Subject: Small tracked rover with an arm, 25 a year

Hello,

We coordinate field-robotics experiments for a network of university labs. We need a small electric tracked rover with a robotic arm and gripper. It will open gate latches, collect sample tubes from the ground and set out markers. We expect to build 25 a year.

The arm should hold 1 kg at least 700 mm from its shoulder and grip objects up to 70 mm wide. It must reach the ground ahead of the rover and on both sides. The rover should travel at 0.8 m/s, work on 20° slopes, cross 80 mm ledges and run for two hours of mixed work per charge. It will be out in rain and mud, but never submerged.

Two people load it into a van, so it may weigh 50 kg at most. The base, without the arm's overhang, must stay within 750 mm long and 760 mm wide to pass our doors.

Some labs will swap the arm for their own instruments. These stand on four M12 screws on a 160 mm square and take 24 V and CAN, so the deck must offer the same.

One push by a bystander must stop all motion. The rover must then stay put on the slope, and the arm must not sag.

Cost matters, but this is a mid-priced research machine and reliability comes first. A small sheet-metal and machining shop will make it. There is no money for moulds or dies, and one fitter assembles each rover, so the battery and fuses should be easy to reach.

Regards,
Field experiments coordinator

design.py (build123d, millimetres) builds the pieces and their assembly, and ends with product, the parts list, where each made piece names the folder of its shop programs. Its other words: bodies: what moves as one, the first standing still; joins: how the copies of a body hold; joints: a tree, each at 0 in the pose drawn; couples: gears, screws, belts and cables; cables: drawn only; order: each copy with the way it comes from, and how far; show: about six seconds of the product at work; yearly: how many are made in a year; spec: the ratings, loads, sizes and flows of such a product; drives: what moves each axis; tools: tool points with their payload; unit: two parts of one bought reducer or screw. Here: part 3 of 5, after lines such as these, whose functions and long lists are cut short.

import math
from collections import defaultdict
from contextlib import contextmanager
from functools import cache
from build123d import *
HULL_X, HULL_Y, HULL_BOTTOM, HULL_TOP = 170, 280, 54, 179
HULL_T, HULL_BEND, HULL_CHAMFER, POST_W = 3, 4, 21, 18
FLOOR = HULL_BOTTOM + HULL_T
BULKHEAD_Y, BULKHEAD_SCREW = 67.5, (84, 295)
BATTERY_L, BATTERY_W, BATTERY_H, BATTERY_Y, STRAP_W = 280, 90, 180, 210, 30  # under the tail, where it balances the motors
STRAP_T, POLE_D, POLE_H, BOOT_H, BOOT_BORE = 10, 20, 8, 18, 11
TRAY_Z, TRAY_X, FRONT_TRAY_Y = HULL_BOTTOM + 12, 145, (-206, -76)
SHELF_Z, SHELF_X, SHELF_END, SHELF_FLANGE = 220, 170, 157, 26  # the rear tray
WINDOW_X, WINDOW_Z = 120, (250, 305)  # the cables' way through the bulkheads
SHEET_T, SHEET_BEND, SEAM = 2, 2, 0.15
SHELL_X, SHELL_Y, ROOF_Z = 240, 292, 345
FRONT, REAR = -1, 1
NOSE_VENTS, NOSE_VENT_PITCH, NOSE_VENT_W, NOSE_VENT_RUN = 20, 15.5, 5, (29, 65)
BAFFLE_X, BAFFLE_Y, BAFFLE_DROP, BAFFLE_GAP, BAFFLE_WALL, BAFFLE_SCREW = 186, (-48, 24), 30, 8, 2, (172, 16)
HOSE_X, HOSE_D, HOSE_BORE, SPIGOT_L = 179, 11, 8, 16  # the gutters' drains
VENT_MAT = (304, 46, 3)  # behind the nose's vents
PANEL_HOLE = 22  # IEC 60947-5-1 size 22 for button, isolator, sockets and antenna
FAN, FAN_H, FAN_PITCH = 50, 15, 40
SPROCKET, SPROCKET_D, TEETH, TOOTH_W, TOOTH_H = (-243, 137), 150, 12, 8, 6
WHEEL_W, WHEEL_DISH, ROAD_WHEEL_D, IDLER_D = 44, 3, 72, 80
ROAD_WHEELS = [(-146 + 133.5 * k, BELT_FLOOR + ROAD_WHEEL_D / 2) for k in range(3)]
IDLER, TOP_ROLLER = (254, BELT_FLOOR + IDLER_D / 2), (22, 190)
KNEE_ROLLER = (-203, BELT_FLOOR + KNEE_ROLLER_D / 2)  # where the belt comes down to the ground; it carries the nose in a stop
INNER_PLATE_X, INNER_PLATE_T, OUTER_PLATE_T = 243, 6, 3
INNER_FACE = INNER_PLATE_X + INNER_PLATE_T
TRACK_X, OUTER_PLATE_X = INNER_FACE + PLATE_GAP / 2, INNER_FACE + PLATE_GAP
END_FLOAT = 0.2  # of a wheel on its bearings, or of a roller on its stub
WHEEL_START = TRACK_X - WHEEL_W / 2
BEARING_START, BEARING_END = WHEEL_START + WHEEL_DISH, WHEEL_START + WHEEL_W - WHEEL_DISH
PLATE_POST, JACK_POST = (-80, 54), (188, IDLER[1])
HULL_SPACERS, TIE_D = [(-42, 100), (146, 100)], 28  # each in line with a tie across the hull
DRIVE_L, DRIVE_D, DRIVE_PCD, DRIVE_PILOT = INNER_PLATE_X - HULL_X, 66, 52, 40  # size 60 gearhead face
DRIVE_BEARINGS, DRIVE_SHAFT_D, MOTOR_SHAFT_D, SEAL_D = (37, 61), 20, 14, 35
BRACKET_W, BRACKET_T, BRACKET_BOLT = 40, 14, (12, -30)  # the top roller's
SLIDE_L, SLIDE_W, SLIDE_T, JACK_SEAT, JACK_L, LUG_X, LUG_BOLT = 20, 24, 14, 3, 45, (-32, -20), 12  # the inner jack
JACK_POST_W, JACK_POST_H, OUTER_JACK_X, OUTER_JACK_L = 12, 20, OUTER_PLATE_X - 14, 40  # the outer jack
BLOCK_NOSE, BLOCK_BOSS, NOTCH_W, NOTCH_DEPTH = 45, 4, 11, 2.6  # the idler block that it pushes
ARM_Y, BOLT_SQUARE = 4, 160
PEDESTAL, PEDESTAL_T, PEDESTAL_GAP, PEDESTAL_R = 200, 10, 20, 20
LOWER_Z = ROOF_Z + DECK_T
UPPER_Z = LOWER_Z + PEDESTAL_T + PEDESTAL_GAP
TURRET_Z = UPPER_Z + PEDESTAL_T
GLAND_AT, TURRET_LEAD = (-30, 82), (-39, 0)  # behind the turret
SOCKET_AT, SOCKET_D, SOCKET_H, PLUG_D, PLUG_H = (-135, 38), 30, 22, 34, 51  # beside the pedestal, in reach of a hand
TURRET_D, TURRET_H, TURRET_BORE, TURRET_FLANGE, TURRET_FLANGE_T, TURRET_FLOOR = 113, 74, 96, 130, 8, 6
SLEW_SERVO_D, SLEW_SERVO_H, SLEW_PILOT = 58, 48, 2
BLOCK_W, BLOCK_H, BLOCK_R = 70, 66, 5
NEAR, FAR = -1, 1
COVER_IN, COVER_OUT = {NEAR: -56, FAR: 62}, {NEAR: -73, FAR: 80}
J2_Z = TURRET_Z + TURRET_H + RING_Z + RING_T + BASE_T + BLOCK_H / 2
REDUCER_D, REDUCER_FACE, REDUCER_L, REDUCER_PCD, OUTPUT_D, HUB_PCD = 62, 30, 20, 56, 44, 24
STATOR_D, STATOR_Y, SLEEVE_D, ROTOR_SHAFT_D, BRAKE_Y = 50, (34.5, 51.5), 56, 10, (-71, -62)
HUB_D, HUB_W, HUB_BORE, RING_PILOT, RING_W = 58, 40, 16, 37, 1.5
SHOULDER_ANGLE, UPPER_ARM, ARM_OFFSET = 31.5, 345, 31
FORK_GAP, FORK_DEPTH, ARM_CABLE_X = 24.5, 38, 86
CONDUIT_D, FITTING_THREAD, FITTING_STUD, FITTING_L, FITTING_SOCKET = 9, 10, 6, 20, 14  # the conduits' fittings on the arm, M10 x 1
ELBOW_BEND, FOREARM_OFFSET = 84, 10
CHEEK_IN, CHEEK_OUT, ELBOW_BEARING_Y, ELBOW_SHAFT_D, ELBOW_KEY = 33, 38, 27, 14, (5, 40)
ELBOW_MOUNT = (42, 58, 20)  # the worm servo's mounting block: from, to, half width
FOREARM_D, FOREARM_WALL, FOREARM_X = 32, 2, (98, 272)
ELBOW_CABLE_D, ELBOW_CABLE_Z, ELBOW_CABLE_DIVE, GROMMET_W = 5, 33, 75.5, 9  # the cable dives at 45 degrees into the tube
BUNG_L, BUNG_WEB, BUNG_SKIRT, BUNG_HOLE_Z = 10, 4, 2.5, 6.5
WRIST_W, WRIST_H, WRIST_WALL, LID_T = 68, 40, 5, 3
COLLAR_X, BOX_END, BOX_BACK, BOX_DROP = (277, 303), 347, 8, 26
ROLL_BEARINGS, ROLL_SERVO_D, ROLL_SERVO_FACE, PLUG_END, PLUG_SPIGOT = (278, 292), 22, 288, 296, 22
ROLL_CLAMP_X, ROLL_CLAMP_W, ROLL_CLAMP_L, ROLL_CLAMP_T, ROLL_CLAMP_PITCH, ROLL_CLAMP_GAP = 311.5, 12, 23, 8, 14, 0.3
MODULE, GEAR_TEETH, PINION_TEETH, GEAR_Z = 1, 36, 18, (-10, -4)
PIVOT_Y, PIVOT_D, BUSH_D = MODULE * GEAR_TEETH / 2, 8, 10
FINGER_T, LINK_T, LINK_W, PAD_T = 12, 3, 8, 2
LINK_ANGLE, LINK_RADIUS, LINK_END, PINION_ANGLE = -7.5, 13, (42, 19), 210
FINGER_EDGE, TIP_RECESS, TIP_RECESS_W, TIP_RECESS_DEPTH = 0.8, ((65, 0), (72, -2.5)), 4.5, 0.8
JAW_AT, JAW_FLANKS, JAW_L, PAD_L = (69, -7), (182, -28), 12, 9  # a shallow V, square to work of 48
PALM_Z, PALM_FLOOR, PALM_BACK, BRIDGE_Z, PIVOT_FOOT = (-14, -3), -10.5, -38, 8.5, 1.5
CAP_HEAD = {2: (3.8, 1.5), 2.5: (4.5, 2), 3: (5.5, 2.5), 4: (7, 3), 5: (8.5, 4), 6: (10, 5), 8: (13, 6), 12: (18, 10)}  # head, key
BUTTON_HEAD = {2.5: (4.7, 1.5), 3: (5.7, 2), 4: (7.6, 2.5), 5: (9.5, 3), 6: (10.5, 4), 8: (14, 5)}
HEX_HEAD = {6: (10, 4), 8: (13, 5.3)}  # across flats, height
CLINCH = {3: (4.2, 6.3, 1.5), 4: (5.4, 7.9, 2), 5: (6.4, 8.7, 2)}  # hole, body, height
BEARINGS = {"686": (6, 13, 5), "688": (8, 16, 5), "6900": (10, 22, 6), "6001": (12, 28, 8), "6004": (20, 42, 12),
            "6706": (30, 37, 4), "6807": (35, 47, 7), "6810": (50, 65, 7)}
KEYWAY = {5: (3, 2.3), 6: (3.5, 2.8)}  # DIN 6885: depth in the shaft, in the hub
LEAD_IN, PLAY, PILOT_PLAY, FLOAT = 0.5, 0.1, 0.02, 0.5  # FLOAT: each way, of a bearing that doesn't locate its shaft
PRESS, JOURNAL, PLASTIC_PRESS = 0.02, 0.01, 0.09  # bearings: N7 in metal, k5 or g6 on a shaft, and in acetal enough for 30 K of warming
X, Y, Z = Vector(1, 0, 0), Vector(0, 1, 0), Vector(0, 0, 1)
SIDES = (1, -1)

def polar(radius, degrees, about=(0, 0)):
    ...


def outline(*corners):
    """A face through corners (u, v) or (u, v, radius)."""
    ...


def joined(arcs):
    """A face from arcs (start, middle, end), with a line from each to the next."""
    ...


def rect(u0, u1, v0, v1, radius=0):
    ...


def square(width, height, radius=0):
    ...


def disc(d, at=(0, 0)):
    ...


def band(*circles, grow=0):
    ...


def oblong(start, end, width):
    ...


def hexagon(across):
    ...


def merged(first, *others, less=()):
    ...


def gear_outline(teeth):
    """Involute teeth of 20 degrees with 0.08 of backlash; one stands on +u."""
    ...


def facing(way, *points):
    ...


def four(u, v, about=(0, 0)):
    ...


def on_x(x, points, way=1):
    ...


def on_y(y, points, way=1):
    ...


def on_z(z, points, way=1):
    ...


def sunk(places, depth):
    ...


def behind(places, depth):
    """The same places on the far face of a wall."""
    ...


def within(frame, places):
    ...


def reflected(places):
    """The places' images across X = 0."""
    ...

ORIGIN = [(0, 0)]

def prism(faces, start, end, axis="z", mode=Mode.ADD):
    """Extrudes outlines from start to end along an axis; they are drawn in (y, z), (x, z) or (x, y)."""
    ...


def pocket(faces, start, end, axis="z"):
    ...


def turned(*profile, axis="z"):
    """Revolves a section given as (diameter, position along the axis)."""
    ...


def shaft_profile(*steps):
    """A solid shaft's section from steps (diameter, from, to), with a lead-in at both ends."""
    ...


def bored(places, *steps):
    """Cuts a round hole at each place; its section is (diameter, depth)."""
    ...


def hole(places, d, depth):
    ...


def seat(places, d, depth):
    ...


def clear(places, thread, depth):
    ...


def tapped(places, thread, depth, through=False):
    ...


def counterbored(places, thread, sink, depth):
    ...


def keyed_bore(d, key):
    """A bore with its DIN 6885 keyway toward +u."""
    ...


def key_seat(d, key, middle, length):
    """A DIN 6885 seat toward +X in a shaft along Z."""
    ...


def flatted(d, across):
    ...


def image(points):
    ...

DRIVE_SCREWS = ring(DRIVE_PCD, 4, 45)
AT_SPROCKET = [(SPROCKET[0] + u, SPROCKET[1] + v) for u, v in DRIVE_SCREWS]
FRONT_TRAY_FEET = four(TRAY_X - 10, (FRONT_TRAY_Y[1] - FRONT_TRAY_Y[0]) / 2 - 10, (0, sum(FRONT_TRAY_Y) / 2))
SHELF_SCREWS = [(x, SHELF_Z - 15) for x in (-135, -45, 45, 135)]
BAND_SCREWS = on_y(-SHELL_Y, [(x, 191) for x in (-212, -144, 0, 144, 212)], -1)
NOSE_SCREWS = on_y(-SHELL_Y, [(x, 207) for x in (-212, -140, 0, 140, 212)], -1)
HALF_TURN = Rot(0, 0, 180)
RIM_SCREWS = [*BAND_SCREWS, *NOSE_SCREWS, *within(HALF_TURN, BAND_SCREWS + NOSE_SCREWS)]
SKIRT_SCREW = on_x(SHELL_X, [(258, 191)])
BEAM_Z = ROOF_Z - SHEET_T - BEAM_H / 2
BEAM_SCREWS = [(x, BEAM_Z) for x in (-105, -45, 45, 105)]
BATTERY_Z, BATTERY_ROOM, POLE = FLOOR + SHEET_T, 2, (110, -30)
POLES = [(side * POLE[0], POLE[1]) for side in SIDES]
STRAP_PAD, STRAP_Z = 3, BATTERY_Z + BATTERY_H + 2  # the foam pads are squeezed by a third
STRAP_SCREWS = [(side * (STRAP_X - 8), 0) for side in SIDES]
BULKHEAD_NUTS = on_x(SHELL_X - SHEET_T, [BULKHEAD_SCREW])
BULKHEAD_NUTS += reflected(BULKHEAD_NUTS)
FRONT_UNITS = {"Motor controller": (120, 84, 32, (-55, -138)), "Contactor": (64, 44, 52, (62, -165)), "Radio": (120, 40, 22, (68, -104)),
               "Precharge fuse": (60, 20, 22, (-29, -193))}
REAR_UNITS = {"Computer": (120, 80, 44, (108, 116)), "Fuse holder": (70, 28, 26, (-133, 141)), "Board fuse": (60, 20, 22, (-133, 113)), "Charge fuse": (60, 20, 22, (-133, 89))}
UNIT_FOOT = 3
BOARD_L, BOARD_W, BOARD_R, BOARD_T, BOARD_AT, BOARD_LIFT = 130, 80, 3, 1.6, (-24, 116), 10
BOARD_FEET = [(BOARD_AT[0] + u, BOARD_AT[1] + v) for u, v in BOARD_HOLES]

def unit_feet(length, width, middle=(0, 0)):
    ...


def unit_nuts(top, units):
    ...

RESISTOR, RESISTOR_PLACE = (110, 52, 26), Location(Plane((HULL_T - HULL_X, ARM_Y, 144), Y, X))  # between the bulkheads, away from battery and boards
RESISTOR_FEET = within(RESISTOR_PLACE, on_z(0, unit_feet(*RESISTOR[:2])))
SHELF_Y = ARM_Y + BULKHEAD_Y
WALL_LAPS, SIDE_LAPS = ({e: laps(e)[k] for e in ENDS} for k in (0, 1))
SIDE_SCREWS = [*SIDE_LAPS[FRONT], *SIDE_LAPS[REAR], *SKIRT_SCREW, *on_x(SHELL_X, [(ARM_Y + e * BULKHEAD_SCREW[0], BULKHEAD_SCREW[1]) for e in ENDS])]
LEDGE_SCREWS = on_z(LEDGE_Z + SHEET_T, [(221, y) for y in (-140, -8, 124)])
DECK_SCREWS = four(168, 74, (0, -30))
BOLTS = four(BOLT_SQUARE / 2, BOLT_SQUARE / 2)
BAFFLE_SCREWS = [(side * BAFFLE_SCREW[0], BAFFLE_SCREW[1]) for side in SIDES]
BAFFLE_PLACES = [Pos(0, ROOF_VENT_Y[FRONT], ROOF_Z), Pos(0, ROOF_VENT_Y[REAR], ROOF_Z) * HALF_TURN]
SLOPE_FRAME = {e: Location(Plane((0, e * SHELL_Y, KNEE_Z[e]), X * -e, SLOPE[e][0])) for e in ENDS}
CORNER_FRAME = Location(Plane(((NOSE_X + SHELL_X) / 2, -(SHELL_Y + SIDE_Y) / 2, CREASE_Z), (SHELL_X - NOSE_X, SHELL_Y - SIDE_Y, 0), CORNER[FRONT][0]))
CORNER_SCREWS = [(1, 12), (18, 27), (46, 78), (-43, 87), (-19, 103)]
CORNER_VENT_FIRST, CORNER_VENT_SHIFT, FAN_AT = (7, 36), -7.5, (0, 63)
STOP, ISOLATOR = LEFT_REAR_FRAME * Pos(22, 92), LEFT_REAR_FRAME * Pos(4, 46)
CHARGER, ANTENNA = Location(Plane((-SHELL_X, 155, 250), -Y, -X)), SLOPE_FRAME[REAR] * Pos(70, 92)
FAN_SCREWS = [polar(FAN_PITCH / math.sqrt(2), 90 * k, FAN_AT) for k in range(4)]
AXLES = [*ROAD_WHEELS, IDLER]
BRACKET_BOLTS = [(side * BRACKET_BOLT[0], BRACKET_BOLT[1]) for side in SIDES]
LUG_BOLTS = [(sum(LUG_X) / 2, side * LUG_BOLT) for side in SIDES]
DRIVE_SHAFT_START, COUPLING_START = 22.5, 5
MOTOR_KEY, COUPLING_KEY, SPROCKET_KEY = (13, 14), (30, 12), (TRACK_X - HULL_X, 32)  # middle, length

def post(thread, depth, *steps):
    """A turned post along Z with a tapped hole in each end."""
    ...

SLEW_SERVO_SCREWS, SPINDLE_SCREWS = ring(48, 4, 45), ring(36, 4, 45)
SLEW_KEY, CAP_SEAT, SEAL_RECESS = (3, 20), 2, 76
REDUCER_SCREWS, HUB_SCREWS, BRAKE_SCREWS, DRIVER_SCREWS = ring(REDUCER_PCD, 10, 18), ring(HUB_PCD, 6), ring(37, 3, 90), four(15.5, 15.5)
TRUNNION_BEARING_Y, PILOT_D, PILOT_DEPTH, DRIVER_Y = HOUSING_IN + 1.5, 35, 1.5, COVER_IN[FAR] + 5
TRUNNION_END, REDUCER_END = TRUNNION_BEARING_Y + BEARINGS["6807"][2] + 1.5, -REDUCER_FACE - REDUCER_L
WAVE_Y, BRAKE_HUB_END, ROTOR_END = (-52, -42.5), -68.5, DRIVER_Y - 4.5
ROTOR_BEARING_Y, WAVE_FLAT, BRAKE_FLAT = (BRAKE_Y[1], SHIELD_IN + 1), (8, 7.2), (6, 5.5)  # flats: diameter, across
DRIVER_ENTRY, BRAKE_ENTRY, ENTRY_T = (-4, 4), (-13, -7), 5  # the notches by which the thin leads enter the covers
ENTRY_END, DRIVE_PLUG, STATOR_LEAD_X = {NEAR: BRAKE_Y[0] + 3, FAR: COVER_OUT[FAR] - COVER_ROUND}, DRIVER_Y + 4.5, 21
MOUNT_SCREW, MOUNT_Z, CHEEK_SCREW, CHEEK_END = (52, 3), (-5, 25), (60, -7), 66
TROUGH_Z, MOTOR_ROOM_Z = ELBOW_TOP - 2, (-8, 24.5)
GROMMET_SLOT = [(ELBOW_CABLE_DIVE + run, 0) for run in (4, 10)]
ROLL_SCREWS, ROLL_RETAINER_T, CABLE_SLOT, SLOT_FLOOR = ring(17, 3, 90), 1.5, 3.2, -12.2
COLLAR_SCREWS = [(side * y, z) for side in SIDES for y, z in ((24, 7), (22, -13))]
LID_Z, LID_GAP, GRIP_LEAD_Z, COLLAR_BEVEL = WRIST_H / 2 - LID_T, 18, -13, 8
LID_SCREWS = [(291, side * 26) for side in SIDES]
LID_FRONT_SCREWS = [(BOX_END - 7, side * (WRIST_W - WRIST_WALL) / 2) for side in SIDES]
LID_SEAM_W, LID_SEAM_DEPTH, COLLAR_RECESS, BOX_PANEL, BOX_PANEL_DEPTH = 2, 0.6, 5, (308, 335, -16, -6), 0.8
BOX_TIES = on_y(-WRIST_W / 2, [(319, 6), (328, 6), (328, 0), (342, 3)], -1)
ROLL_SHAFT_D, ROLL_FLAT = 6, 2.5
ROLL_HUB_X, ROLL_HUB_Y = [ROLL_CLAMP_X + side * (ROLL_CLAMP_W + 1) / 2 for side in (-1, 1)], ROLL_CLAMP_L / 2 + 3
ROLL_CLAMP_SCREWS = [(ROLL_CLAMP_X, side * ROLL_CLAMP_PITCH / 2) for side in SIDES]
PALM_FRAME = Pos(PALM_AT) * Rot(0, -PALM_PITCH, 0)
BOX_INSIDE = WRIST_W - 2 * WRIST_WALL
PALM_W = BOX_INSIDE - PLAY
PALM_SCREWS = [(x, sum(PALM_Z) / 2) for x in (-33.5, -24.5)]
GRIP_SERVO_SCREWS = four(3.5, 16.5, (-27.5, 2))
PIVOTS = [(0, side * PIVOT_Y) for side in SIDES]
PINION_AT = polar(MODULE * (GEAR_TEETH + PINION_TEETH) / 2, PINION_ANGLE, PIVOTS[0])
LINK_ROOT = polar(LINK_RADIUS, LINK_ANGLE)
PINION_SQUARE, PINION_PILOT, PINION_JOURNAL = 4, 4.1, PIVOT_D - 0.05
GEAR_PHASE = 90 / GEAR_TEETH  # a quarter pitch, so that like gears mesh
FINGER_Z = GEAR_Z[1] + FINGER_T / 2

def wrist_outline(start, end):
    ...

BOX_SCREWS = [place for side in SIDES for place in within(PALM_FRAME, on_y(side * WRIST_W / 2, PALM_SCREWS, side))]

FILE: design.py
def make_wrist_box():
    """The roll servo's shaft lies in the hub on its back wall, with its flat just proud of the hub's top."""
    x0, back, front, hub_top = COLLAR_X[1], COLLAR_X[1] + BOX_BACK, BOX_END + 10, ROLL_FLAT - ROLL_CLAMP_GAP
    beside_hub = [(front, BOX_INSIDE / 2), (back, BOX_INSIDE / 2, 5.2), (back, ROLL_HUB_Y, 5.2), (ROLL_HUB_X[1], ROLL_HUB_Y, 1)]
    with BuildPart() as box:
        prism(rect(x0, BOX_END, -WRIST_W / 2, WRIST_W / 2), -BOX_DROP, LID_Z)
        pocket(rect(x0, 317, -WRIST_W, WRIST_W), -BOX_DROP, -WRIST_H / 2)
        pocket([rect(back, front, -BOX_INSIDE / 2, BOX_INSIDE / 2, 5.2), rect(ROLL_HUB_X[0], front, -ROLL_HUB_Y, ROLL_HUB_Y, 3.2)], hub_top, LID_Z)
        pocket(outline(*beside_hub, *((x, -y, *r) for x, y, *r in reversed(beside_hub))), 3 - WRIST_H / 2, LID_Z)
        pocket(rect(322, front, -BOX_INSIDE / 2, BOX_INSIDE / 2, 5.2), -BOX_DROP, LID_Z)
        seat(on_x(x0, ORIGIN, -1), ROLL_SHAFT_D + 0.02, ROLL_HUB_X[1] - x0)
        hole(on_x(x0, [(0, GRIP_LEAD_Z)], -1), 4.5, ROLL_HUB_X[1] - x0)  # the cable's way
        tapped(on_x(x0, COLLAR_SCREWS, -1), 3, BOX_BACK + 4, through=True)
        tapped(on_z(hub_top, ROLL_CLAMP_SCREWS), 4, 9.5)
        tapped(on_z(LID_Z, LID_FRONT_SCREWS), 2.5, 6.5)
        clear(BOX_SCREWS, 3, WRIST_WALL)
        tapped(BOX_TIES, 2, WRIST_WALL, through=True)
        for side in SIDES:
            pocket(rect(*BOX_PANEL, 3.2), side * WRIST_W / 2, side * (WRIST_W / 2 - BOX_PANEL_DEPTH), "y")
    return box.part


def make_roll_clamp():
    """Its two screws draw it down on the shaft's flat, so the roll's torque passes without play either way."""
    with BuildPart() as clamp:
        prism(Pos(ROLL_CLAMP_X, 0) * square(ROLL_CLAMP_W, ROLL_CLAMP_L), ROLL_FLAT, ROLL_FLAT + ROLL_CLAMP_T)
        clear(on_z(ROLL_FLAT + ROLL_CLAMP_T, ROLL_CLAMP_SCREWS), 4, ROLL_CLAMP_T)
    return clamp.part


def make_wrist_lid():
    top = WRIST_H / 2
    with BuildPart() as lid:
        prism(wrist_outline(COLLAR_X[0], BOX_END), LID_Z, top)
        pocket(rect(COLLAR_X[0] - 5, COLLAR_X[1] + 1.6, -LID_GAP - 0.6, LID_GAP + 0.6, 1.6), LID_Z, top)
        seams = [rect(COLLAR_X[1], COLLAR_X[1] + LID_SEAM_W, -WRIST_W, WRIST_W),
                 *(rect(COLLAR_X[1], BOX_END + 2, *sorted((side * 21, side * (21 + LID_SEAM_W)))) for side in SIDES)]
        pocket([rect(309, 338, -15, 15, 3), *seams], top - LID_SEAM_DEPTH, top)
        pocket(rect(320, 325, 1, 9, 1.6), LID_Z, top)
        clear(on_z(top, LID_SCREWS), 3, LID_T)
        clear(on_z(top, LID_FRONT_SCREWS), 2.5, LID_T)
    return lid.part


def make_palm():
    """The origin lies between the fingers' pivots. Their seats and the pinion's are bored in one set-up, and fix both meshes."""
    bottom, top = PALM_Z
    with BuildPart() as palm:
        prism(outline((PALM_BACK, -PALM_W / 2, 2), (-17, -PALM_W / 2, 3.2), (-12, -37, 8), (16, -37, 16), (16, 37, 16), (-12, 37, 8), (-17, PALM_W / 2, 3.2), (PALM_BACK, PALM_W / 2, 2)), bottom, PALM_FLOOR)
        prism(rect(PALM_BACK, -20.5, -PALM_W / 2, PALM_W / 2, 2), bottom, top)
        pocket(disc(MODULE * (PINION_TEETH + 4), PINION_AT), PALM_FLOOR, top)
        seat(on_z(PALM_FLOOR, [PINION_AT]), BUSH_D, PALM_FLOOR - bottom)
        seat(on_z(PALM_FLOOR, PIVOTS), PIVOT_D, PIVOT_FOOT)
        clear(on_z(PALM_FLOOR, PIVOTS), 4, PALM_FLOOR - bottom)
        clear(on_z(top, GRIP_SERVO_SCREWS), 2.5, top - bottom)
        for side in SIDES:
            tapped(on_y(side * PALM_W / 2, PALM_SCREWS, side), 3, 6.2)
    return palm.part


def make_palm_bridge():
    with BuildPart() as bridge:
        half = [(-9, 10, 3), (-7, PIVOT_Y + 7, 5), (6, PIVOT_Y + 7, 5), (7, 9, 2), (20, 8, 4)]
        prism(outline(*half, *((x, -y, r) for x, y, r in reversed(half))), 0, SHEET_T)
        clear(on_z(SHEET_T, PIVOTS), 4, SHEET_T)
    return bridge.part


def make_pivot_pin():
    with BuildPart() as pin:
        post(4, 7.6, (PIVOT_D - JOURNAL, PALM_FLOOR - PIVOT_FOOT, PALM_FLOOR - 0.5), (PIVOT_D - 0.06, PALM_FLOOR - 0.5, BRIDGE_Z))
    return pin.part


def bush(start, end):
    prism(disc(BUSH_D + 0.03), start, end)
    hole(on_z(end, ORIGIN), PIVOT_D, end - start)


def make_finger_bush():
    with BuildPart() as finger_bush:
        bush(PALM_FLOOR + 0.1, BRIDGE_Z - 0.1)
    return finger_bush.part


def make_pinion_bush():
    with BuildPart() as pinion_bush:
        bush(PALM_Z[0], GEAR_Z[0] - 0.1)
    return pinion_bush.part


def make_finger():
    """The origin is its pivot. Both faces are alike, so it serves left and right."""
    half = FINGER_T / 2
    with BuildPart() as finger:
        prism(outline((-9, -8.5, 8), (18, -7, 4.5), (18, 3.5, 4), (6, 6, 3.2), (8, 27, 3.2), (15, 32, 3.2), (34, 22, 3.2), (37, 15, 3), (47, 11, 6), (54, 4, 8),
                      (*polar(JAW_L, JAW_FLANKS[0], JAW_AT), 2), (*JAW_AT, 3.2), (*polar(JAW_L, JAW_FLANKS[1], JAW_AT), 2), (81.5, -6, 5), (72, 4, 20), (50, 23, 30), (20, 41, 20), (1, 43, 7), (-2, 24, 10), (-8, 5, 10)), -half, half)
        chamfer(finger.edges().filter_by(Plane.XY), FINGER_EDGE)
        for side in SIDES:
            pocket([rect(8.5, 25, -12, 10), oblong(LINK_ROOT, LINK_END, LINK_W + 0.6)], side * half, side * (half - LINK_T))
            pocket(oblong(*TIP_RECESS, TIP_RECESS_W), side * half, side * (half - TIP_RECESS_DEPTH))
        hole(on_z(half, ORIGIN), BUSH_D, FINGER_T)
        hole(on_z(half, [LINK_ROOT, LINK_END]), 3.1, FINGER_T)
    return finger.part


def make_finger_link():
    """It closes the finger's window and swings with the finger, as a brace."""
    slant = math.degrees(math.atan2(LINK_END[1] - LINK_ROOT[1], LINK_END[0] - LINK_ROOT[0]))
    with BuildPart() as link:
        prism(oblong(LINK_ROOT, LINK_END, LINK_W), -LINK_T / 2, LINK_T / 2)
        pocket([disc(9, polar(LINK_W / 2 + 3, slant - 90, polar(along, slant, LINK_ROOT))) for along in (11, 18, 25)], -LINK_T / 2, LINK_T / 2)  # scallops that hold a round bar
        clear(on_z(LINK_T / 2, [LINK_ROOT, LINK_END]), 3, LINK_T)
    return link.part


def make_finger_pad():
    """One on each flank of the jaw."""
    with BuildPart() as pad:
        prism(square(PAD_L, FINGER_T, 1), 0, PAD_T)
    return pad.part


def make_finger_gear():
    """The link's root screw ties it to its finger."""
    with BuildPart() as gear:
        prism(gear_outline(GEAR_TEETH), *GEAR_Z)
        hole(on_z(GEAR_Z[1], ORIGIN), BUSH_D, 6)
        tapped(on_z(GEAR_Z[1], [polar(LINK_RADIUS, -GEAR_PHASE)]), 3, 6, through=True)
    return gear.part


def make_pinion():
    """The servo's square shaft turns it, and its journal takes the teeth's push into the palm."""
    with BuildPart() as pinion:
        prism(gear_outline(PINION_TEETH), *GEAR_Z)
        turned(*shaft_profile((PINION_JOURNAL, PALM_Z[0], sum(GEAR_Z) / 2)))
        pocket([square(PINION_SQUARE, PINION_SQUARE), disc(PINION_PILOT)], PALM_Z[0], GEAR_Z[1])
    return pinion.part


# ======== Bought parts

def socket(top, key, depth):
    pocket(hexagon(key), top, top - depth)


@cache
def make_screw(kind, d, length):
    tip = min(0.12 * d, 0.6)
    shank = [(0, -length), (d - 2 * tip, -length), (d, tip - length)]
    with BuildPart() as screw:
        if kind == "ISO4762":
            head, key = CAP_HEAD[d]
            turned(*shank, (d, 0), (head, 0), (head, 0.9 * d), (0.9 * head, d), (0, d))
            socket(d, key, 0.55 * d)
        elif kind == "ISO7380":
            head, key = BUTTON_HEAD[d]
            crown = joined([(Vector(u / 2, v), None, Vector(u / 2, v)) for u, v in (*shank, (d, 0), (head, 0))]
                           + [(Vector(head / 2, 0.08 * d), Vector(0.4 * head, 0.36 * d), Vector(0.62 * key, 0.55 * d)), (Vector(0, 0.55 * d), None, Vector(0, 0.55 * d))])
            revolve(Plane.XZ * crown, Axis.Z)
            socket(0.55 * d, key, 0.35 * d)
        elif kind == "ISO10642":
            turned(*shank, (d, -0.62 * d), (2.24 * d, 0), (0, 0))
            socket(0, BUTTON_HEAD[d][1], 0.4 * d)
        else:
            turned(*shank, (d, 0), (0, 0))
            prism(hexagon(HEX_HEAD[d][0]), 0, HEX_HEAD[d][1])
    return screw.part


@cache
def make_ring(outside, bore, start, end, axis="z"):
    """Washers, seals, standoffs, bearing rings and other plain rings."""
    with BuildPart() as plain:
        prism(disc(outside), start, end, axis)
        if bore:
            pocket(disc(bore), start, end, axis)
    return plain.part


def make_bearing_ring(size, outer):
    bore, outside, width = BEARINGS[size]
    split = bore + 0.32 * (outside - bore)
    return make_ring(outside, split + 0.6, 0, width) if outer else make_ring(split, bore, 0, width)


def make_nut(d, across, height):
    with BuildPart() as nut:
        prism(hexagon(across), 0, height)
        hole(on_z(height, ORIGIN), d, height)
    return nut.part


def make_lock_nut(d, across, height):
    with BuildPart() as nut:
        prism(hexagon(across), 0, 0.6 * height)
        prism(disc(0.9 * across), 0, height)
        hole(on_z(height, ORIGIN), d, height)
    return nut.part


def make_clinch_nut(d):
    shank, body, height = CLINCH[d]
    with BuildPart() as nut:
        turned((d, -0.9), (shank, -0.9), (shank, 0), (body, 0), (body, height), (d, height))
    return nut.part


def make_key(size, length):
    """Along Z; it stands on X = 0."""
    with BuildPart() as key:
        prism(oblong((0, (size - length) / 2), (0, (length - size) / 2), size), 0, size - 0.1, "x")
    return key.part


def make_pad(length, width, height):
    with BuildPart() as pad:
        prism(square(length, width, 1), 0, height)
    return pad.part


def make_drive_motor():
    face = -HULL_T
    with BuildPart() as motor:
        turned((0, face - 145), (46, face - 145), (50, face - 143), (50, face - 105), (58, face - 105), (58, face - 60), (60, face - 60), (60, face),
               (DRIVE_PILOT, face), (DRIVE_PILOT, 2), (MOTOR_SHAFT_D + 0.1, 2), (MOTOR_SHAFT_D + 0.1, -20), (0, -20))
        hole(on_z(face, DRIVE_SCREWS), 5, 11)
    return motor.part


def keyed_shaft(start, end, key, play=0):
    turned(*shaft_profile((MOTOR_SHAFT_D - play, start, end)))
    key_seat(MOTOR_SHAFT_D, 5, *key)


def make_drive_output():
    with BuildPart() as shaft:
        keyed_shaft(-20, DRIVE_SHAFT_START - 0.5, MOTOR_KEY)
    return shaft.part


SLEW_SERVO_Z = TURRET_FLOOR - TURRET_H


def make_slew_servo():
    top = SLEW_SERVO_Z + SLEW_SERVO_H
    with BuildPart() as servo:
        turned(*shaft_profile((SLEW_SERVO_D, SLEW_SERVO_Z, top - 8), (46, top - 8, top)))
        prism(rect(-37, -25, -7, 7, 1), top - 28, top - 18)  # its socket
        hole(on_z(top, ORIGIN), MOTOR_SHAFT_D + 0.1, 20)
        hole(on_z(SLEW_SERVO_Z, SLEW_SERVO_SCREWS, -1), 4, 8)
    return servo.part


def make_slew_output():
    with BuildPart() as shaft:
        keyed_shaft(SLEW_SERVO_Z + SLEW_SERVO_H - 20, SLEW_KEY[0] + SLEW_KEY[1] / 2 + 2, SLEW_KEY, PILOT_PLAY)
    return shaft.part


def make_reducer_case():
    with BuildPart() as case:
        turned((OUTPUT_D + 0.1, -REDUCER_FACE), (REDUCER_D - PILOT_PLAY, -REDUCER_FACE), (REDUCER_D - PILOT_PLAY, REDUCER_END), (41, REDUCER_END), (41, -42), (OUTPUT_D + 0.1, -42), axis="y")
        clear(on_y(-REDUCER_FACE, REDUCER_SCREWS), 3, REDUCER_L)
    return case.part


def make_reducer_output():
    face = -HUB_W / 2
    with BuildPart() as output:
        turned((12.5, -42), (OUTPUT_D, -42), (OUTPUT_D, face), (PILOT_D, face), (PILOT_D, face + PILOT_DEPTH), (12.5, face + PILOT_DEPTH), axis="y")
        hole(on_y(face + PILOT_DEPTH, HUB_SCREWS), 4, 14)
    return output.part


def d_bore(flat, start, end):
    pocket(Rot(0, 0, 90) * flatted(flat[0], flat[1] + 0.02), start, end, "y")


def make_wave_generator():
    with BuildPart() as generator:
        prism(disc(40.8), *WAVE_Y, "y")
        d_bore(WAVE_FLAT, *WAVE_Y)
    return generator.part


def make_brake_body():
    face, thickness = on_y(BRAKE_Y[0], ORIGIN, -1), BRAKE_Y[1] - BRAKE_Y[0]
    with BuildPart() as brake:
        prism(disc(44), *BRAKE_Y, "y")
        hole(face, 12, thickness)
        hole(sunk(face, 4), 30.4, 3)
        counterbored(on_y(BRAKE_Y[0], BRAKE_SCREWS, -1), 2.5, 2.7, thickness)
    return brake.part


def make_brake_disc():
    """The lining with its hub."""
    with BuildPart() as rotor:
        prism(disc(8), BRAKE_HUB_END, BRAKE_Y[1], "y")
        prism(disc(11), BRAKE_HUB_END, BRAKE_Y[1] - 1, "y")
        prism(disc(30), BRAKE_Y[0] + 4.3, BRAKE_Y[0] + 6.7, "y")
        d_bore(BRAKE_FLAT, BRAKE_HUB_END, BRAKE_Y[1])
    return rotor.part


DRIVE_PLUGS = {"supply": (-9, 8), "encoder": (-2.3, 3.5), "brake": (2, 4), "elbow": (9, 8)}  # facing the entry: height, width
PLUG_X, PHASE_PLUG_X = -15, 16


def make_servo_drive():
    """With its sockets and their plugs."""
    top = DRIVER_Y + 1.6
    with BuildPart() as drive:
        prism(square(38, 38, 3), DRIVER_Y, top, "y")
        prism(square(5, 5), DRIVER_Y - 1, DRIVER_Y, "y")  # the encoder chip
        prism([Pos(u, v) * square(5, 6) for u in (-7, 0, 7) for v in (-15.5, 15.5)], top, top + 1.2, "y")
        prism([rect(PLUG_X, PLUG_X + 15, z - width / 2, z + width / 2) for z, width in DRIVE_PLUGS.values()], top, top + 6.4, "y")
        prism(rect(PHASE_PLUG_X - 15, PHASE_PLUG_X, -5, 5), top, top + 6.4, "y")
        clear(on_y(top, DRIVER_SCREWS), 2.5, 1.6)
    return drive.part


def make_conduit_fitting():
    with BuildPart() as fitting:
        turned((0, -8), (16, -8), (16, 0), (20, 0), (20, 6), (24, 8), (24, 14), (21, 18), (15, 20), (0, 20))
        prism(hexagon(21), 0, 4)
        hole(on_z(20, ORIGIN), CONDUIT_D + 1.5, 28)
    return fitting.part


def make_conduit_gland():
    """Its claws lock in the conduit's corrugations, and its gland grips the cable."""
    with BuildPart() as gland:
        turned((0, -FITTING_STUD), (FITTING_THREAD, -FITTING_STUD), (FITTING_THREAD, 0), (14, 0), (14, FITTING_L - 1), (12, FITTING_L), (0, FITTING_L))
        prism(hexagon(14.2), FITTING_L - 10, FITTING_L - 4)
        bored(on_z(FITTING_L, ORIGIN), (CONDUIT_D + 0.2, 0), (CONDUIT_D + 0.2, FITTING_SOCKET), (6, FITTING_SOCKET), (6, FITTING_L + FITTING_STUD))
    return gland.part


def make_cable_entry(side, span, *holes):
    """A rubber block in a cover's notch; holes are (diameter, y, z)."""
    with BuildPart() as block:
        prism(rect(*sorted((COVER_IN[side], ENTRY_END[side])), span[0] - 0.1, span[1] + 0.1), -BLOCK_W / 2, ENTRY_T - BLOCK_W / 2, "x")
        pocket([disc(d + 0.1, at) for d, *at in holes], -BLOCK_W / 2, 0, "x")
    return block.part


DRIVER_LEADS = [(d, DRIVE_PLUG, DRIVE_PLUGS[name][0]) for name, d in (("encoder", 1.6), ("brake", 3))]
BRAKE_LEAD = (3, ENTRY_END[NEAR] + 3, sum(BRAKE_ENTRY) / 2)


def make_elbow_servo():
    x0, x1, half = ELBOW_MOUNT
    w = FORK_GAP / 2 - 0.25
    with BuildPart() as servo:
        prism(band((0, 0, 18), (x0 - 3, 0, 5), (x0 - 1, 22, 3), (-6, 16, 9)), -w, w, "y")
        prism(rect(x0, x1, -half, half, 3.5), *MOUNT_Z)
        prism(disc(28, (0, FOREARM_OFFSET)), x1, 80, "x")
        hole(on_y(w, ORIGIN), 24.1, 2 * w)
        for side in SIDES:
            hole(on_y(side * half, [MOUNT_SCREW], side), 5, 9)
    return servo.part


def make_elbow_output():
    with BuildPart() as output:
        prism(disc(24), PLAY / 2 - FORK_GAP / 2, FORK_GAP / 2 - PLAY / 2, "y")
        pocket(Rot(0, 0, 90) * keyed_bore(ELBOW_SHAFT_D, ELBOW_KEY[0]), -FORK_GAP / 2, FORK_GAP / 2, "y")
    return output.part


def make_roll_servo():
    face = ROLL_SERVO_FACE
    with BuildPart() as servo:
        turned((0, face - 66), (ROLL_SERVO_D, face - 66), (ROLL_SERVO_D, face), (10, face), (10, face + 2), (ROLL_SHAFT_D + 0.1, face + 2),
               (ROLL_SHAFT_D + 0.1, face - 10), (0, face - 10), axis="x")
        hole(on_x(face, ROLL_SCREWS), 2, 4)
    return servo.part


def make_roll_output():
    with BuildPart() as shaft:
        prism(disc(ROLL_SHAFT_D), ROLL_SERVO_FACE - 10, ROLL_HUB_X[1], "x")
        pocket(rect(COLLAR_X[1] - 1, BOX_END, -5, 5), ROLL_FLAT, 5)
    return shaft.part


def make_grip_servo():
    with BuildPart() as servo:
        prism(rect(-34, -14, -18.5, 22.5, 2), PALM_Z[1], PALM_Z[1] + 26)
        bored(on_z(PALM_Z[1], [PINION_AT], -1), (5.1, 0), (5.1, 4.9), (8.1, 4.9), (8.1, 8))
        hole(on_z(PALM_Z[1], GRIP_SERVO_SCREWS, -1), 2.5, 7)
    return servo.part


def make_grip_output():
    with BuildPart() as shaft:
        prism(disc(5), GEAR_Z[1] + 0.1, PALM_Z[1] + 8)
        prism(disc(8), PALM_Z[1] + 5, PALM_Z[1] + 8)  # its last gear, inside the case
        prism(square(PINION_SQUARE - 0.04, PINION_SQUARE - 0.04) & disc(5), GEAR_Z[0], PALM_Z[1])
    return shaft.part


def make_elbow_grommet():
    with BuildPart() as grommet:
        prism(oblong(*GROMMET_SLOT, GROMMET_W + 0.2), MOTOR_ROOM_Z[1], TROUGH_Z)
        prism(oblong(*GROMMET_SLOT, GROMMET_W + 3), TROUGH_Z, TROUGH_Z + 1.5)
        hole(facing(Z - X, (ELBOW_CABLE_DIVE, 0, ELBOW_CABLE_Z)), ELBOW_CABLE_D, 20)
    return grommet.part


def make_tube_bung():
    """A cup that shuts the forearm's upper end: its web grips the cable, and its skirt presses on the bore."""
    start, bore = FOREARM_X[0], FOREARM_D - 2 * FOREARM_WALL
    web, end, body, skirt = start + BUNG_WEB, start + BUNG_L, bore - 0.4, bore + 1.2
    with BuildPart() as bung:
        turned((0, start), (body, start), (body, web + 0.5), (skirt, web + 1), (skirt, end - 1), (body, end), (skirt - 2 * BUNG_SKIRT, end), (skirt - 2 * BUNG_SKIRT, web), (0, web), axis="x")
        hole(on_x(start, [(0, BUNG_HOLE_Z)], -1), ELBOW_CABLE_D, BUNG_WEB)
    return bung.part


def make_battery():
    with BuildPart() as battery:
        prism(square(BATTERY_L, BATTERY_W, 6), 0, BATTERY_H)
        prism([disc(POLE_D, at) for at in POLES], BATTERY_H, BATTERY_H + POLE_H)  # its M6 terminals, with their lugs
        prism(rect(-80, 80, BATTERY_H, BATTERY_H + 7) - rect(-70, 70, BATTERY_H, BATTERY_H + 5), 20, 40, "y")  # its carrying strap
    return battery.part


def make_terminal_boot():
    """It grips a pole and covers it down to the battery's lid."""
    grip, skirt, neck = POLE_D - 0.3, POLE_D + 4, BOOT_BORE + 3
    with BuildPart() as boot:
        turned((grip, 0), (skirt, 0), (skirt, POLE_H + 2), (neck, POLE_H + 6), (neck, BOOT_H), (BOOT_BORE, BOOT_H), (BOOT_BORE, POLE_H + 5), (grip, POLE_H + 1))
    return boot.part


def make_edge_guard():
    """On the sill of a bulkhead's window."""
    with BuildPart() as guard:
        prism(rect(-HULL_T - 1.5, 1.5, -8, 2, 1), 12 - WINDOW_X, WINDOW_X - 12, "x")
        pocket(rect(0.1 - HULL_T, -0.1, -8, 0), -WINDOW_X, WINDOW_X, "x")
    return guard.part


PLUG_THREAD, PLUG_OUTLET = (24, 9), (24, 25)  # diameter and length; reach and height above the roof


def make_payload_plug():
    """Z = 0 lies on the roof; the leads leave toward +X."""
    with BuildPart() as plug:
        turned((0, SOCKET_H - PLUG_THREAD[1]), (SOCKET_D, SOCKET_H - PLUG_THREAD[1]), (SOCKET_D, PLUG_H - 18), (PLUG_D, PLUG_H - 16), (PLUG_D, PLUG_H - 6),
               (PLUG_D - 4, PLUG_H - 2), (PLUG_D - 14, PLUG_H), (0, PLUG_H))
        prism(disc(15, (0, PLUG_OUTLET[1])), 0, PLUG_OUTLET[0], "x")
        hole(on_z(SOCKET_H, ORIGIN), PLUG_THREAD[0], PLUG_THREAD[1])
    return plug.part


def make_unit(length, width, height, *_):
    """A boxed electric unit on a foot, with its terminals along the top."""
    with BuildPart() as unit:
        prism(square(length, width, 2), 0, UNIT_FOOT)
        prism(square(length - 24, width, 2), 0, height - 6)
        prism([Pos(side * (length - 24) / 4, 0) * square((length - 24) / 3, 12, 1) for side in SIDES], 0, height)
        clear(on_z(UNIT_FOOT, unit_feet(length, width)), 4, UNIT_FOOT)
    return unit.part


def make_panel_part(*head):
    """A part for a 22 mm panel hole; head is its section in front of the panel."""
    with BuildPart() as part:
        turned((0, -30), (19, -30), (19, -14), (PANEL_HOLE, -14), (PANEL_HOLE, 0), *head, (0, head[-1][1]))
    return part.part


def make_fan(rotor_room=True):
    with BuildPart() as fan:
        prism(square(FAN, FAN, 4), 0, FAN_H)
        if rotor_room:
            pocket([merged(disc(FAN - 4) & rect(*sorted((u, u * 20)), *sorted((v, v * 20))), less=[disc(22)]) for u, v in four(1.5, 1.5)], 0, FAN_H)
        clear(on_z(FAN_H, four(FAN_PITCH / 2, FAN_PITCH / 2)), 3, FAN_H)
    return fan.part


# ======== Where each copy goes, in the order of assembly

PLACES, BODIES, JOINS, STEPS = defaultdict(list), defaultdict(list), [], [[]]
# Cap and button screws are A2-70; the black ones and the sunk ones are 10.9 or 12.9, zinc flake coated. All take medium threadlocker.
SCREW_KINDS = {"Cap screw": "ISO4762", "Black cap screw": "ISO4762", "Button screw": "ISO7380", "Black button screw": "ISO7380",
               "Sunk screw": "ISO10642", "Jack screw": "ISO4017", "Hex bolt": "ISO4017"}
SCREWS, HOME = {}, Location()


def copy(piece, place, body="hull"):
    PLACES[piece].append(place)
    BODIES[body].append(name := f"{piece}-{len(PLACES[piece])}")
    return name


def step(names, *moves, **more):
    """One step; the moves lead from the copies' place outward."""
    moves = [[round(v, 4) for v in move] for move in map(Vector, moves)]
    way = {"path": moves} if len(moves) > 1 else {"from": [round(v, 5) for v in Vector(moves[0]).normalized()], "travel": round(Vector(moves[0]).length, 1)} if moves else {}
    STEPS[-1].append({"put": list(names), **way, **more})


def out(place, travel):
    return Plane(place).z_dir * travel


def put(piece, place, *moves, body="hull", **joins):
    """Places one copy; press=, glue=, weld= and clamp= name what it is joined to."""
    name = copy(piece, place, body)
    step([name], *moves)
    for kind, others in joins.items():
        JOINS.extend([name, other, kind] for other in ([others] if isinstance(others, str) else others))
    return name


def several(piece, places, travel, body="hull", press=None, onward=()):
    """Copies that each come along their own Z, after the onward moves; those that come the same way share a step."""
    ways = defaultdict(list)
    for place in places:
        ways[tuple(round(v, 4) + 0 for v in out(place, travel))].append(copy(piece, place, body))
    for way, names in ways.items():
        step(names, way, *onward)
        JOINS.extend([name, press, "press"] for name in names if press)


def fasten(kind, d, length, places, body="hull", onward=()):
    SCREWS[name := f"{kind} M{d}x{length}"] = (SCREW_KINDS[kind], d, length)
    several(name, places, length + 2, body, onward=onward)


def clinch(d, sheet, places, thickness=SHEET_T):
    several(f"Clinch nut M{d}", behind(places, thickness), 6, press=sheet)


def bearing(size, place, move, inner, outer):
    """inner and outer: the body of each ring, and the copy that it is pressed on or in; the other ring is a push fit between shoulders."""
    names = [copy(f"Bearing {size} {side} ring", place, body) for side, (body, _) in (("inner", inner), ("outer", outer))]
    step(names, move)
    JOINS.extend([name, other, "press"] for name, (_, other) in zip(names, (inner, outer)) if other)
    return names


def unit(place, *parts, moves=()):
    names = [copy(piece, place, body) for piece, body in parts]
    step(names, *moves)
    return names


@contextmanager
def aside(name, *moves):
    """What is built on the bench first, and then put in as one."""
    STEPS.append([])
    yield
    steps = STEPS.pop()
    STEPS[-1].append({"group": name, "steps": steps})
    step(["@" + name], *moves)


def across(side, x, at):
    """A place on one track unit, with Z away from the hull and Y up."""
    return Location(Plane((side * x, *at), Y * side, X * side))


def plate_place(side, x, thickness):
    return Location(Plane((x if side > 0 else -x - thickness, 0, 0), Y, X))


HAND = {1: "right", -1: "left"}
WHEELS = [("knee roller", "Knee roller", KNEE_ROLLER), *((f"road wheel {k + 1}", "Road wheel", at) for k, at in enumerate(ROAD_WHEELS)),
          ("idler", "Idler", IDLER), ("top roller", "Idler", TOP_ROLLER)]
BULKHEAD_PLACES = [Pos(0, ARM_Y), Pos(0, ARM_Y) * HALF_TURN]
NAMED = {}  # copies that joints and drives refer to

def lay_hull():
    belly = put("Belly", HOME)
    sides = [put(f"Hull side {HAND[side]}", HOME, X * side * 30, weld=belly) for side in SIDES]  # TIG, as all of the hull
    rim = put("Hull rim", HOME, Z * 30, weld=[*sides, belly])
    NAMED["battery tray"] = tray = put("Battery tray", Pos(0, BATTERY_Y, FLOOR), Z * 170, weld=belly)
    bulkheads = [put("Bulkhead", place, Z * 170, weld=[*sides, belly]) for place in BULKHEAD_PLACES]
    several("Standoff M4", on_z(HULL_BOTTOM, FRONT_TRAY_FEET), -16, press=belly)
    clinch(5, tray, within(Pos(0, BATTERY_Y), on_z(STRAP_Z, STRAP_SCREWS)))
    clinch(4, sides[1], RESISTOR_FEET, HULL_T)
    clinch(5, bulkheads[0], on_y(SHELF_Y, SHELF_SCREWS), HULL_T)
    clinch(4, rim, sunk(RIM_SCREWS + SKIRT_SCREW + reflected(SKIRT_SCREW), SHEET_T))
    for place, bulkhead in zip(BULKHEAD_PLACES, bulkheads):
        clinch(4, bulkhead, within(place, BULKHEAD_NUTS), HULL_T)
        put("Edge guard", place * Pos(0, BULKHEAD_Y, WINDOW_Z[0]), Z * 12, Y * 20, clamp=bulkhead)
        put("Deck beam", place * Pos(0, BOLT_SQUARE / 2, BEAM_Z), Z * 30)
        fasten("Button screw", 6, 16, within(place, on_y(BULKHEAD_Y - HULL_T, BEAM_SCREWS, -1)))
    several("Cross tie", [Pos(0, *at) for at in HULL_SPACERS], 260)


def lay_drive(side):
    hand, away = HAND[side], X * side
    axis, body = across(side, HULL_X, SPROCKET), f"{hand} sprocket"
    with aside(f"{hand} motor", away * -26, Y * 30, Z * 220):
        NAMED[hand, "motor"] = unit(axis, ("Drive motor", "hull"), ("Drive motor shaft", body))
        put("Key 5x14", axis * Pos(MOTOR_SHAFT_D / 2 - KEYWAY[5][0], 0, MOTOR_KEY[0]), Y * side * 10, body=body)
    put("Coupling", axis * Pos(0, 0, COUPLING_START), away * 30, body=body)
    put("Drive housing", axis, away * 45)
    with aside(f"{hand} drive shaft", away * 60):
        NAMED[hand, "shaft"] = shaft = put("Drive shaft", axis, body=body)
        for start, way in zip(DRIVE_BEARINGS, (-35, 90)):
            bearing("6004", axis * Pos(0, 0, start), away * way, (body, shaft), ("hull", None))
        put("Key 5x12", axis * Pos(MOTOR_SHAFT_D / 2 - KEYWAY[5][0], 0, COUPLING_KEY[0]), Y * side * 10, body=body)
    put("Seal sleeve", across(side, INNER_PLATE_X, SPROCKET), away * 80, body=body)
    several("Hull spacer", [across(side, HULL_X, at) for at in HULL_SPACERS], 80)
    with aside(f"{hand} track frame", away * 90):
        plate = put(f"Inner plate {hand}", plate_place(side, INNER_PLATE_X, INNER_PLATE_T))
        put("Lip seal", across(side, INNER_FACE - 4, SPROCKET), away * 10, press=plate)
        several("Axle", [across(side, INNER_FACE, at) for at in AXLES], 20)
        put("Knee stub", across(side, INNER_FACE, KNEE_ROLLER), away * 20)
        fasten("Button screw", 8, 20, on_x(side * INNER_PLATE_X, [KNEE_ROLLER, *ROAD_WHEELS], -side))
        put("Plate post", across(side, INNER_FACE, PLATE_POST), away * 20)
        fasten("Button screw", 4, 16, on_x(side * INNER_PLATE_X, [PLATE_POST], -side))
        lay_outer_jack(side)
        lay_inner_jack(side)
        with aside(f"{hand} roller bracket", away * 20):
            put("Roller bracket", top := across(side, INNER_FACE, TOP_ROLLER))
            put("Roller stub", top * Pos(0, 0, BRACKET_T), away * 10)
            fasten("Sunk screw", 8, 25, within(top, on_z(0, ORIGIN, -1)))
        fasten("Button screw", 6, 20, within(top, on_z(BRACKET_T, BRACKET_BOLTS)))
    fasten("Cap screw", 5, 90, on_x(side * INNER_FACE, AT_SPROCKET, side))
    washed(8, 110, on_x(side * INNER_FACE, HULL_SPACERS, side), "Black cap screw")


def outward(side, x, at):
    """A place on one track unit, with Z away from the hull and X to the tail."""
    return Location(Plane((side * x, *at), Y, X * side))


def lay_outer_jack(side):
    """It is set with the inner one, until the belt is taut and runs true, before the outer plate goes on."""
    x, (y, z) = side * OUTER_JACK_X, JACK_POST
    with aside(f"{HAND[side]} outer jack", X * side * 20):
        put("Jack post", outward(side, INNER_FACE, JACK_POST))
        fasten("Jack screw", 6, OUTER_JACK_L, on_y(IDLER[0] - BLOCK_NOSE + NOTCH_DEPTH - OUTER_JACK_L, [(x, z)], -1))
        several("Nut M6", on_y(y + JACK_POST_W / 2, [(x, z)]), 25)
    fasten("Sunk screw", 6, 20, on_x(side * INNER_PLATE_X, [JACK_POST], -side))


def lay_inner_jack(side):
    """On the inner plate's hull side, where a spanner reaches it from below."""
    face = INNER_PLATE_X - SLIDE_T
    frame = plate_place(side, face, SLIDE_T) * Pos(IDLER)
    ahead = lambda u: frame * on_x(u, [(0, SLIDE_T / 2)], -1)[0]
    with aside(f"{HAND[side]} inner jack", X * -side * 20):
        put("Tension lug", frame)
        put("Nut M6", ahead(LUG_X[0]), Y * -10)
        fasten("Jack screw", 6, JACK_L, [ahead(JACK_SEAT - SLIDE_L / 2 - JACK_L)])
        put("Tension slide", frame, Y * 10)
    fasten("Button screw", 6, 20, on_x(side * face, [(IDLER[0] + u, IDLER[1] + v) for u, v in LUG_BOLTS], -side))
    fasten("Hex bolt", 8, 35, on_x(side * face, [IDLER], -side))


def lay_track(side):
    hand, away = HAND[side], X * side
    axis, body = across(side, HULL_X, SPROCKET), f"{hand} sprocket"
    put("Key 6x32", axis * Pos(DRIVE_SHAFT_D / 2 - KEYWAY[6][0], 0, SPROCKET_KEY[0]), Y * side * 12, body=body)
    NAMED[hand, "sprocket"] = put("Sprocket", across(side, WHEEL_START, SPROCKET), away * 60, body=body)
    put("Wide washer M8", end := across(side, WHEEL_START + WHEEL_W, SPROCKET), away * 10, body=body)
    fasten("Black button screw", 8, 20, sunk([end], -2), body)
    JOINS.append([BODIES[body][-1], NAMED[hand, "shaft"], "glue"])  # high-strength threadlocker; the key carries the torque
    for name, piece, at in WHEELS:
        with aside(f"{hand} {name}", away * 70):
            NAMED[hand, name] = roller = put(piece, across(side, WHEEL_START, at), body=f"{hand} {name}")
            for x, way in ((BEARING_START, -15), (BEARING_END - BEARINGS["6001"][2], 15)):
                bearing("6001", across(side, x, at), away * way, ("hull", None), (f"{hand} {name}", roller))
                if way < 0:
                    put("Bearing spacer", across(side, x + BEARINGS["6001"][2], at), away * 40)
    several("Axle sleeve", [across(side, BEARING_END, at) for at in ROAD_WHEELS], 25)
    put("Idler block", outward(side, BEARING_END, IDLER), away * 25)
    washed(8, 16, [across(side, BEARING_END + END_FLOAT, TOP_ROLLER)])
    washed(8, 16, [across(side, BEARING_END + END_FLOAT, KNEE_ROLLER)], "Black button screw")
    NAMED[hand, "track"] = copy("Track", Location(Plane((side * TRACK_X, 0, 0), Y, X)))
    step([NAMED[hand, "track"]], in_place="wound")  # with the idler slid forward it is laid on, and lifted last over the top roller, which takes 8 of the slack
    put("Outer plate", plate_place(side, OUTER_PLATE_X, OUTER_PLATE_T), away * 30)
    several("Wide washer M8", ends := on_x(side * (OUTER_PLATE_X + OUTER_PLATE_T), AXLES, side), 8)
    fasten("Button screw", 8, 20, sunk(ends, -2))
    fasten("Button screw", 4, 10, on_x(side * (OUTER_PLATE_X + OUTER_PLATE_T), [PLATE_POST, JACK_POST], side))


def washed(d, length, places, kind="Button screw"):
    several(f"Washer M{d}", places, 8)
    fasten(kind, d, length, sunk(places, -{8: 1.6, 12: 2.5}[d]))


def lay_units(plate, top, units):
    clinch(4, plate, unit_nuts(top, units))
    for name, (*_, middle) in units.items():
        put(name, Pos(*middle, top), Z * 20)
    fasten("Button screw", 4, 8, unit_nuts(top + UNIT_FOOT, units))


def lay_electrics():
    put("Braking resistor", RESISTOR_PLACE, X * 10, Z * 240)  # on heat-sink paste
    fasten("Button screw", 4, 10, sunk(RESISTOR_FEET, -UNIT_FOOT))
    with aside("front tray", Z * 170, Y * -30, Z * 130):
        lay_units(put("Front tray", Pos(0, 0, TRAY_Z)), TRAY_Z + SHEET_T, FRONT_UNITS)
    fasten("Button screw", 4, 8, on_z(TRAY_Z + SHEET_T, FRONT_TRAY_FEET))
    with aside("rear tray", Y * 4, Z * 30, Y * 26, Z * 130):
        lay_units(plate := put("Rear tray", Pos(0, 0, SHELF_Z)), SHELF_Z + SHEET_T, REAR_UNITS)
        several("Standoff M3", on_z(SHELF_Z, BOARD_FEET), -14, press=plate)
        put("Power board", Pos(*BOARD_AT, SHELF_Z + BOARD_LIFT), Z * 20)
        fasten("Button screw", 3, 8, on_z(SHELF_Z + BOARD_LIFT + BOARD_T, BOARD_FEET))
    fasten("Button screw", 5, 10, on_y(SHELF_Y + SHEET_T, SHELF_SCREWS), onward=[Y * 85, Z * 160])


def lay_battery():
    """Battery and tail go in last and come out first, with roof and arm in place."""
    for way, size in ((X, BATTERY_L), (-X, BATTERY_L), (Y, BATTERY_W), (-Y, BATTERY_W)):  # pads round its foot keep it from sliding
        pad = Plane(Vector(0, BATTERY_Y, BATTERY_Z + 15) + way * (size / 2 + BATTERY_ROOM), way.cross(Z), -way)
        put("Strap pad", Location(pad), way * -20, Z * 280, glue=NAMED["battery tray"])
    battery = put("Battery", Pos(0, BATTERY_Y, BATTERY_Z), Z * 35, Y * 11, Z * 270)
    several("Terminal boot", within(Pos(0, BATTERY_Y), on_z(BATTERY_Z + BATTERY_H, POLES)), 15, press=battery)
    place = Pos(0, BATTERY_Y, STRAP_Z)
    with aside("strap", Z * 120):
        strap = put("Battery strap", place)
        for side in SIDES:
            put("Strap pad", place * Pos(side * POLE[0], 0, -STRAP_PAD), Z * -10, glue=strap)
    fasten("Button screw", 5, 16, within(place, on_z(STRAP_T, STRAP_SCREWS)))
    with aside("tail", Y * 6, Z * 60, Y * 130):
        put("Tail", HOME)
        panel_part("Antenna", ANTENNA)
    fasten("Button screw", 4, 8, [*within(HALF_TURN, NOSE_SCREWS), *WALL_LAPS[REAR], *reflected(WALL_LAPS[REAR])])


def panel_part(piece, place):
    put(piece, place, out(place, 40))
    several("Panel nut", behind([place], SHEET_T), 35)


def lay_shell():
    sided = lambda side, places: places if side > 0 else reflected(places)
    for side in SIDES:
        with aside(f"{HAND[side]} side", X * side * 2, Z * 170):
            panel = put(f"Side {HAND[side]}", HOME)
            clinch(4, panel, sided(side, sunk(LEDGE_SCREWS, SHEET_T)))
            if side < 0:
                panel_part("Charge socket", CHARGER)
        fasten("Button screw", 4, 8, sided(side, SIDE_SCREWS[6:]))
        for end, name in ((FRONT, "Front"), (REAR, "Rear")):
            with aside(f"{HAND[side]} {name.lower()} corner", Y * end * 150):
                corner = put(f"{name} corner {HAND[side]}", HOME)
                clinch(4, corner, sided(side, sunk(WALL_LAPS[end] + SIDE_LAPS[end], SHEET_T)))
                if end == FRONT:
                    lay_corner_plate(side)
                elif side < 0:
                    panel_part("Stop button", STOP)
                    panel_part("Isolator", ISOLATOR)
            fasten("Button screw", 4, 8, sided(side, SIDE_LAPS[end]))
    with aside("roof", Z * 190):
        roof = put("Roof", HOME)
        clinch(5, roof, on_z(ROOF_Z, DECK_SCREWS))
        panel_part("Payload socket", Pos(*SOCKET_AT, ROOF_Z))
        for k, place in enumerate(BAFFLE_PLACES):
            with aside(f"baffle {k + 1}", Z * -40):
                baffle = put("Drip baffle", place)
                several("Insert M3", within(place, on_z(-SHEET_T, BAFFLE_SCREWS)), 8, press=baffle)
                several("Drain hose", within(place, on_z(-BAFFLE_DROP - 1, [(side * HOSE_X, 0) for side in SIDES], -1)), 20, press=baffle)
            fasten("Button screw", 3, 6, within(place, on_z(0, BAFFLE_SCREWS)))
    fasten("Button screw", 4, 8, LEDGE_SCREWS + reflected(LEDGE_SCREWS))
    with aside("nose", Y * -60):
        mat = SLOPE_FRAME[FRONT] * Pos(0, sum(NOSE_VENT_RUN) / 2, -SHEET_T - VENT_MAT[2])
        put("Vent mat", mat, out(mat, -10), glue=put("Nose", HOME))
    fasten("Button screw", 4, 8, [*NOSE_SCREWS, *WALL_LAPS[FRONT], *reflected(WALL_LAPS[FRONT])])
    for turn, end in ((HOME, FRONT), (HALF_TURN, REAR)):
        put("Band", turn, Y * end * 30)
        fasten("Button screw", 4, 8, within(turn, BAND_SCREWS))


def corner_frame(side):
    """Z points out of the right front corner, and into the left one."""
    right = Plane(CORNER_FRAME)
    return CORNER_FRAME if side > 0 else Location(Plane(*image([right.origin, right.x_dir, -right.z_dir])))


def lay_corner_plate(side):
    frame = corner_frame(side)
    inward = out(frame, -side * 30)
    level = lambda depth, points: within(frame, on_z(-side * depth, points, side))
    with aside(f"{HAND[side]} corner plate", inward):
        plate = put("Corner plate", frame * Pos(0, 0, -2 * SHEET_T if side > 0 else SHEET_T))
        clinch(3, plate, level(SHEET_T, CORNER_SCREWS + FAN_SCREWS))
        spaced = behind(level(2 * SHEET_T + CLINCH[3][2], [FAN_AT]), 0)[0]
        place = Location(Plane(spaced.position, Plane(frame).x_dir, inward)) * Rot(0, 0, 45)
        put("Fan" if side > 0 else "Satellite receiver", place, inward)
        fasten("Button screw", 3, 18, within(place, on_z(FAN_H, four(FAN_PITCH / 2, FAN_PITCH / 2))))
    fasten("Button screw", 3, 6, level(0, CORNER_SCREWS))


ARM_FOOT = Pos(0, ARM_Y)
TURRET, CAP, SHOULDER = (Pos(0, ARM_Y, z) for z in (TURRET_Z, TURRET_Z + TURRET_H, J2_Z))
UPPER = SHOULDER * Rot(0, -SHOULDER_ANGLE, 0)
FORK = UPPER * Pos(UPPER_ARM, 0, ARM_OFFSET)
ELBOW = FORK * Rot(0, ELBOW_BEND, 0)
WRIST = ELBOW * Pos(0, 0, FOREARM_OFFSET)
PALM = WRIST * PALM_FRAME
ALONG_X, ALONG_Y = Location(Plane.YZ), Rot(-90, 0, 0)  # for what is drawn along Z
FINGERS = {side: PALM * Pos(0, side * PIVOT_Y, FINGER_Z) * Rot(90 - 90 * side, 0, 0) for side in SIDES}


def lay_pedestal():
    put("Deck plate", Pos(0, 0, ROOF_Z), Z * 30)
    fasten("Button screw", 5, 12, on_z(LOWER_Z, DECK_SCREWS))
    put("Lower plate", ARM_FOOT * Pos(0, 0, LOWER_Z), Z * 40)
    several("Pedestal spacer", within(ARM_FOOT, on_z(LOWER_Z + PEDESTAL_T, BOLTS)), 20)
    put("Upper plate", ARM_FOOT * Pos(0, 0, UPPER_Z), Z * 20)
    washed(12, 70, within(ARM_FOOT, on_z(TURRET_Z, BOLTS)), "Cap screw")
    put("Conduit fitting", TURRET * Pos(GLAND_AT), Z * 15)
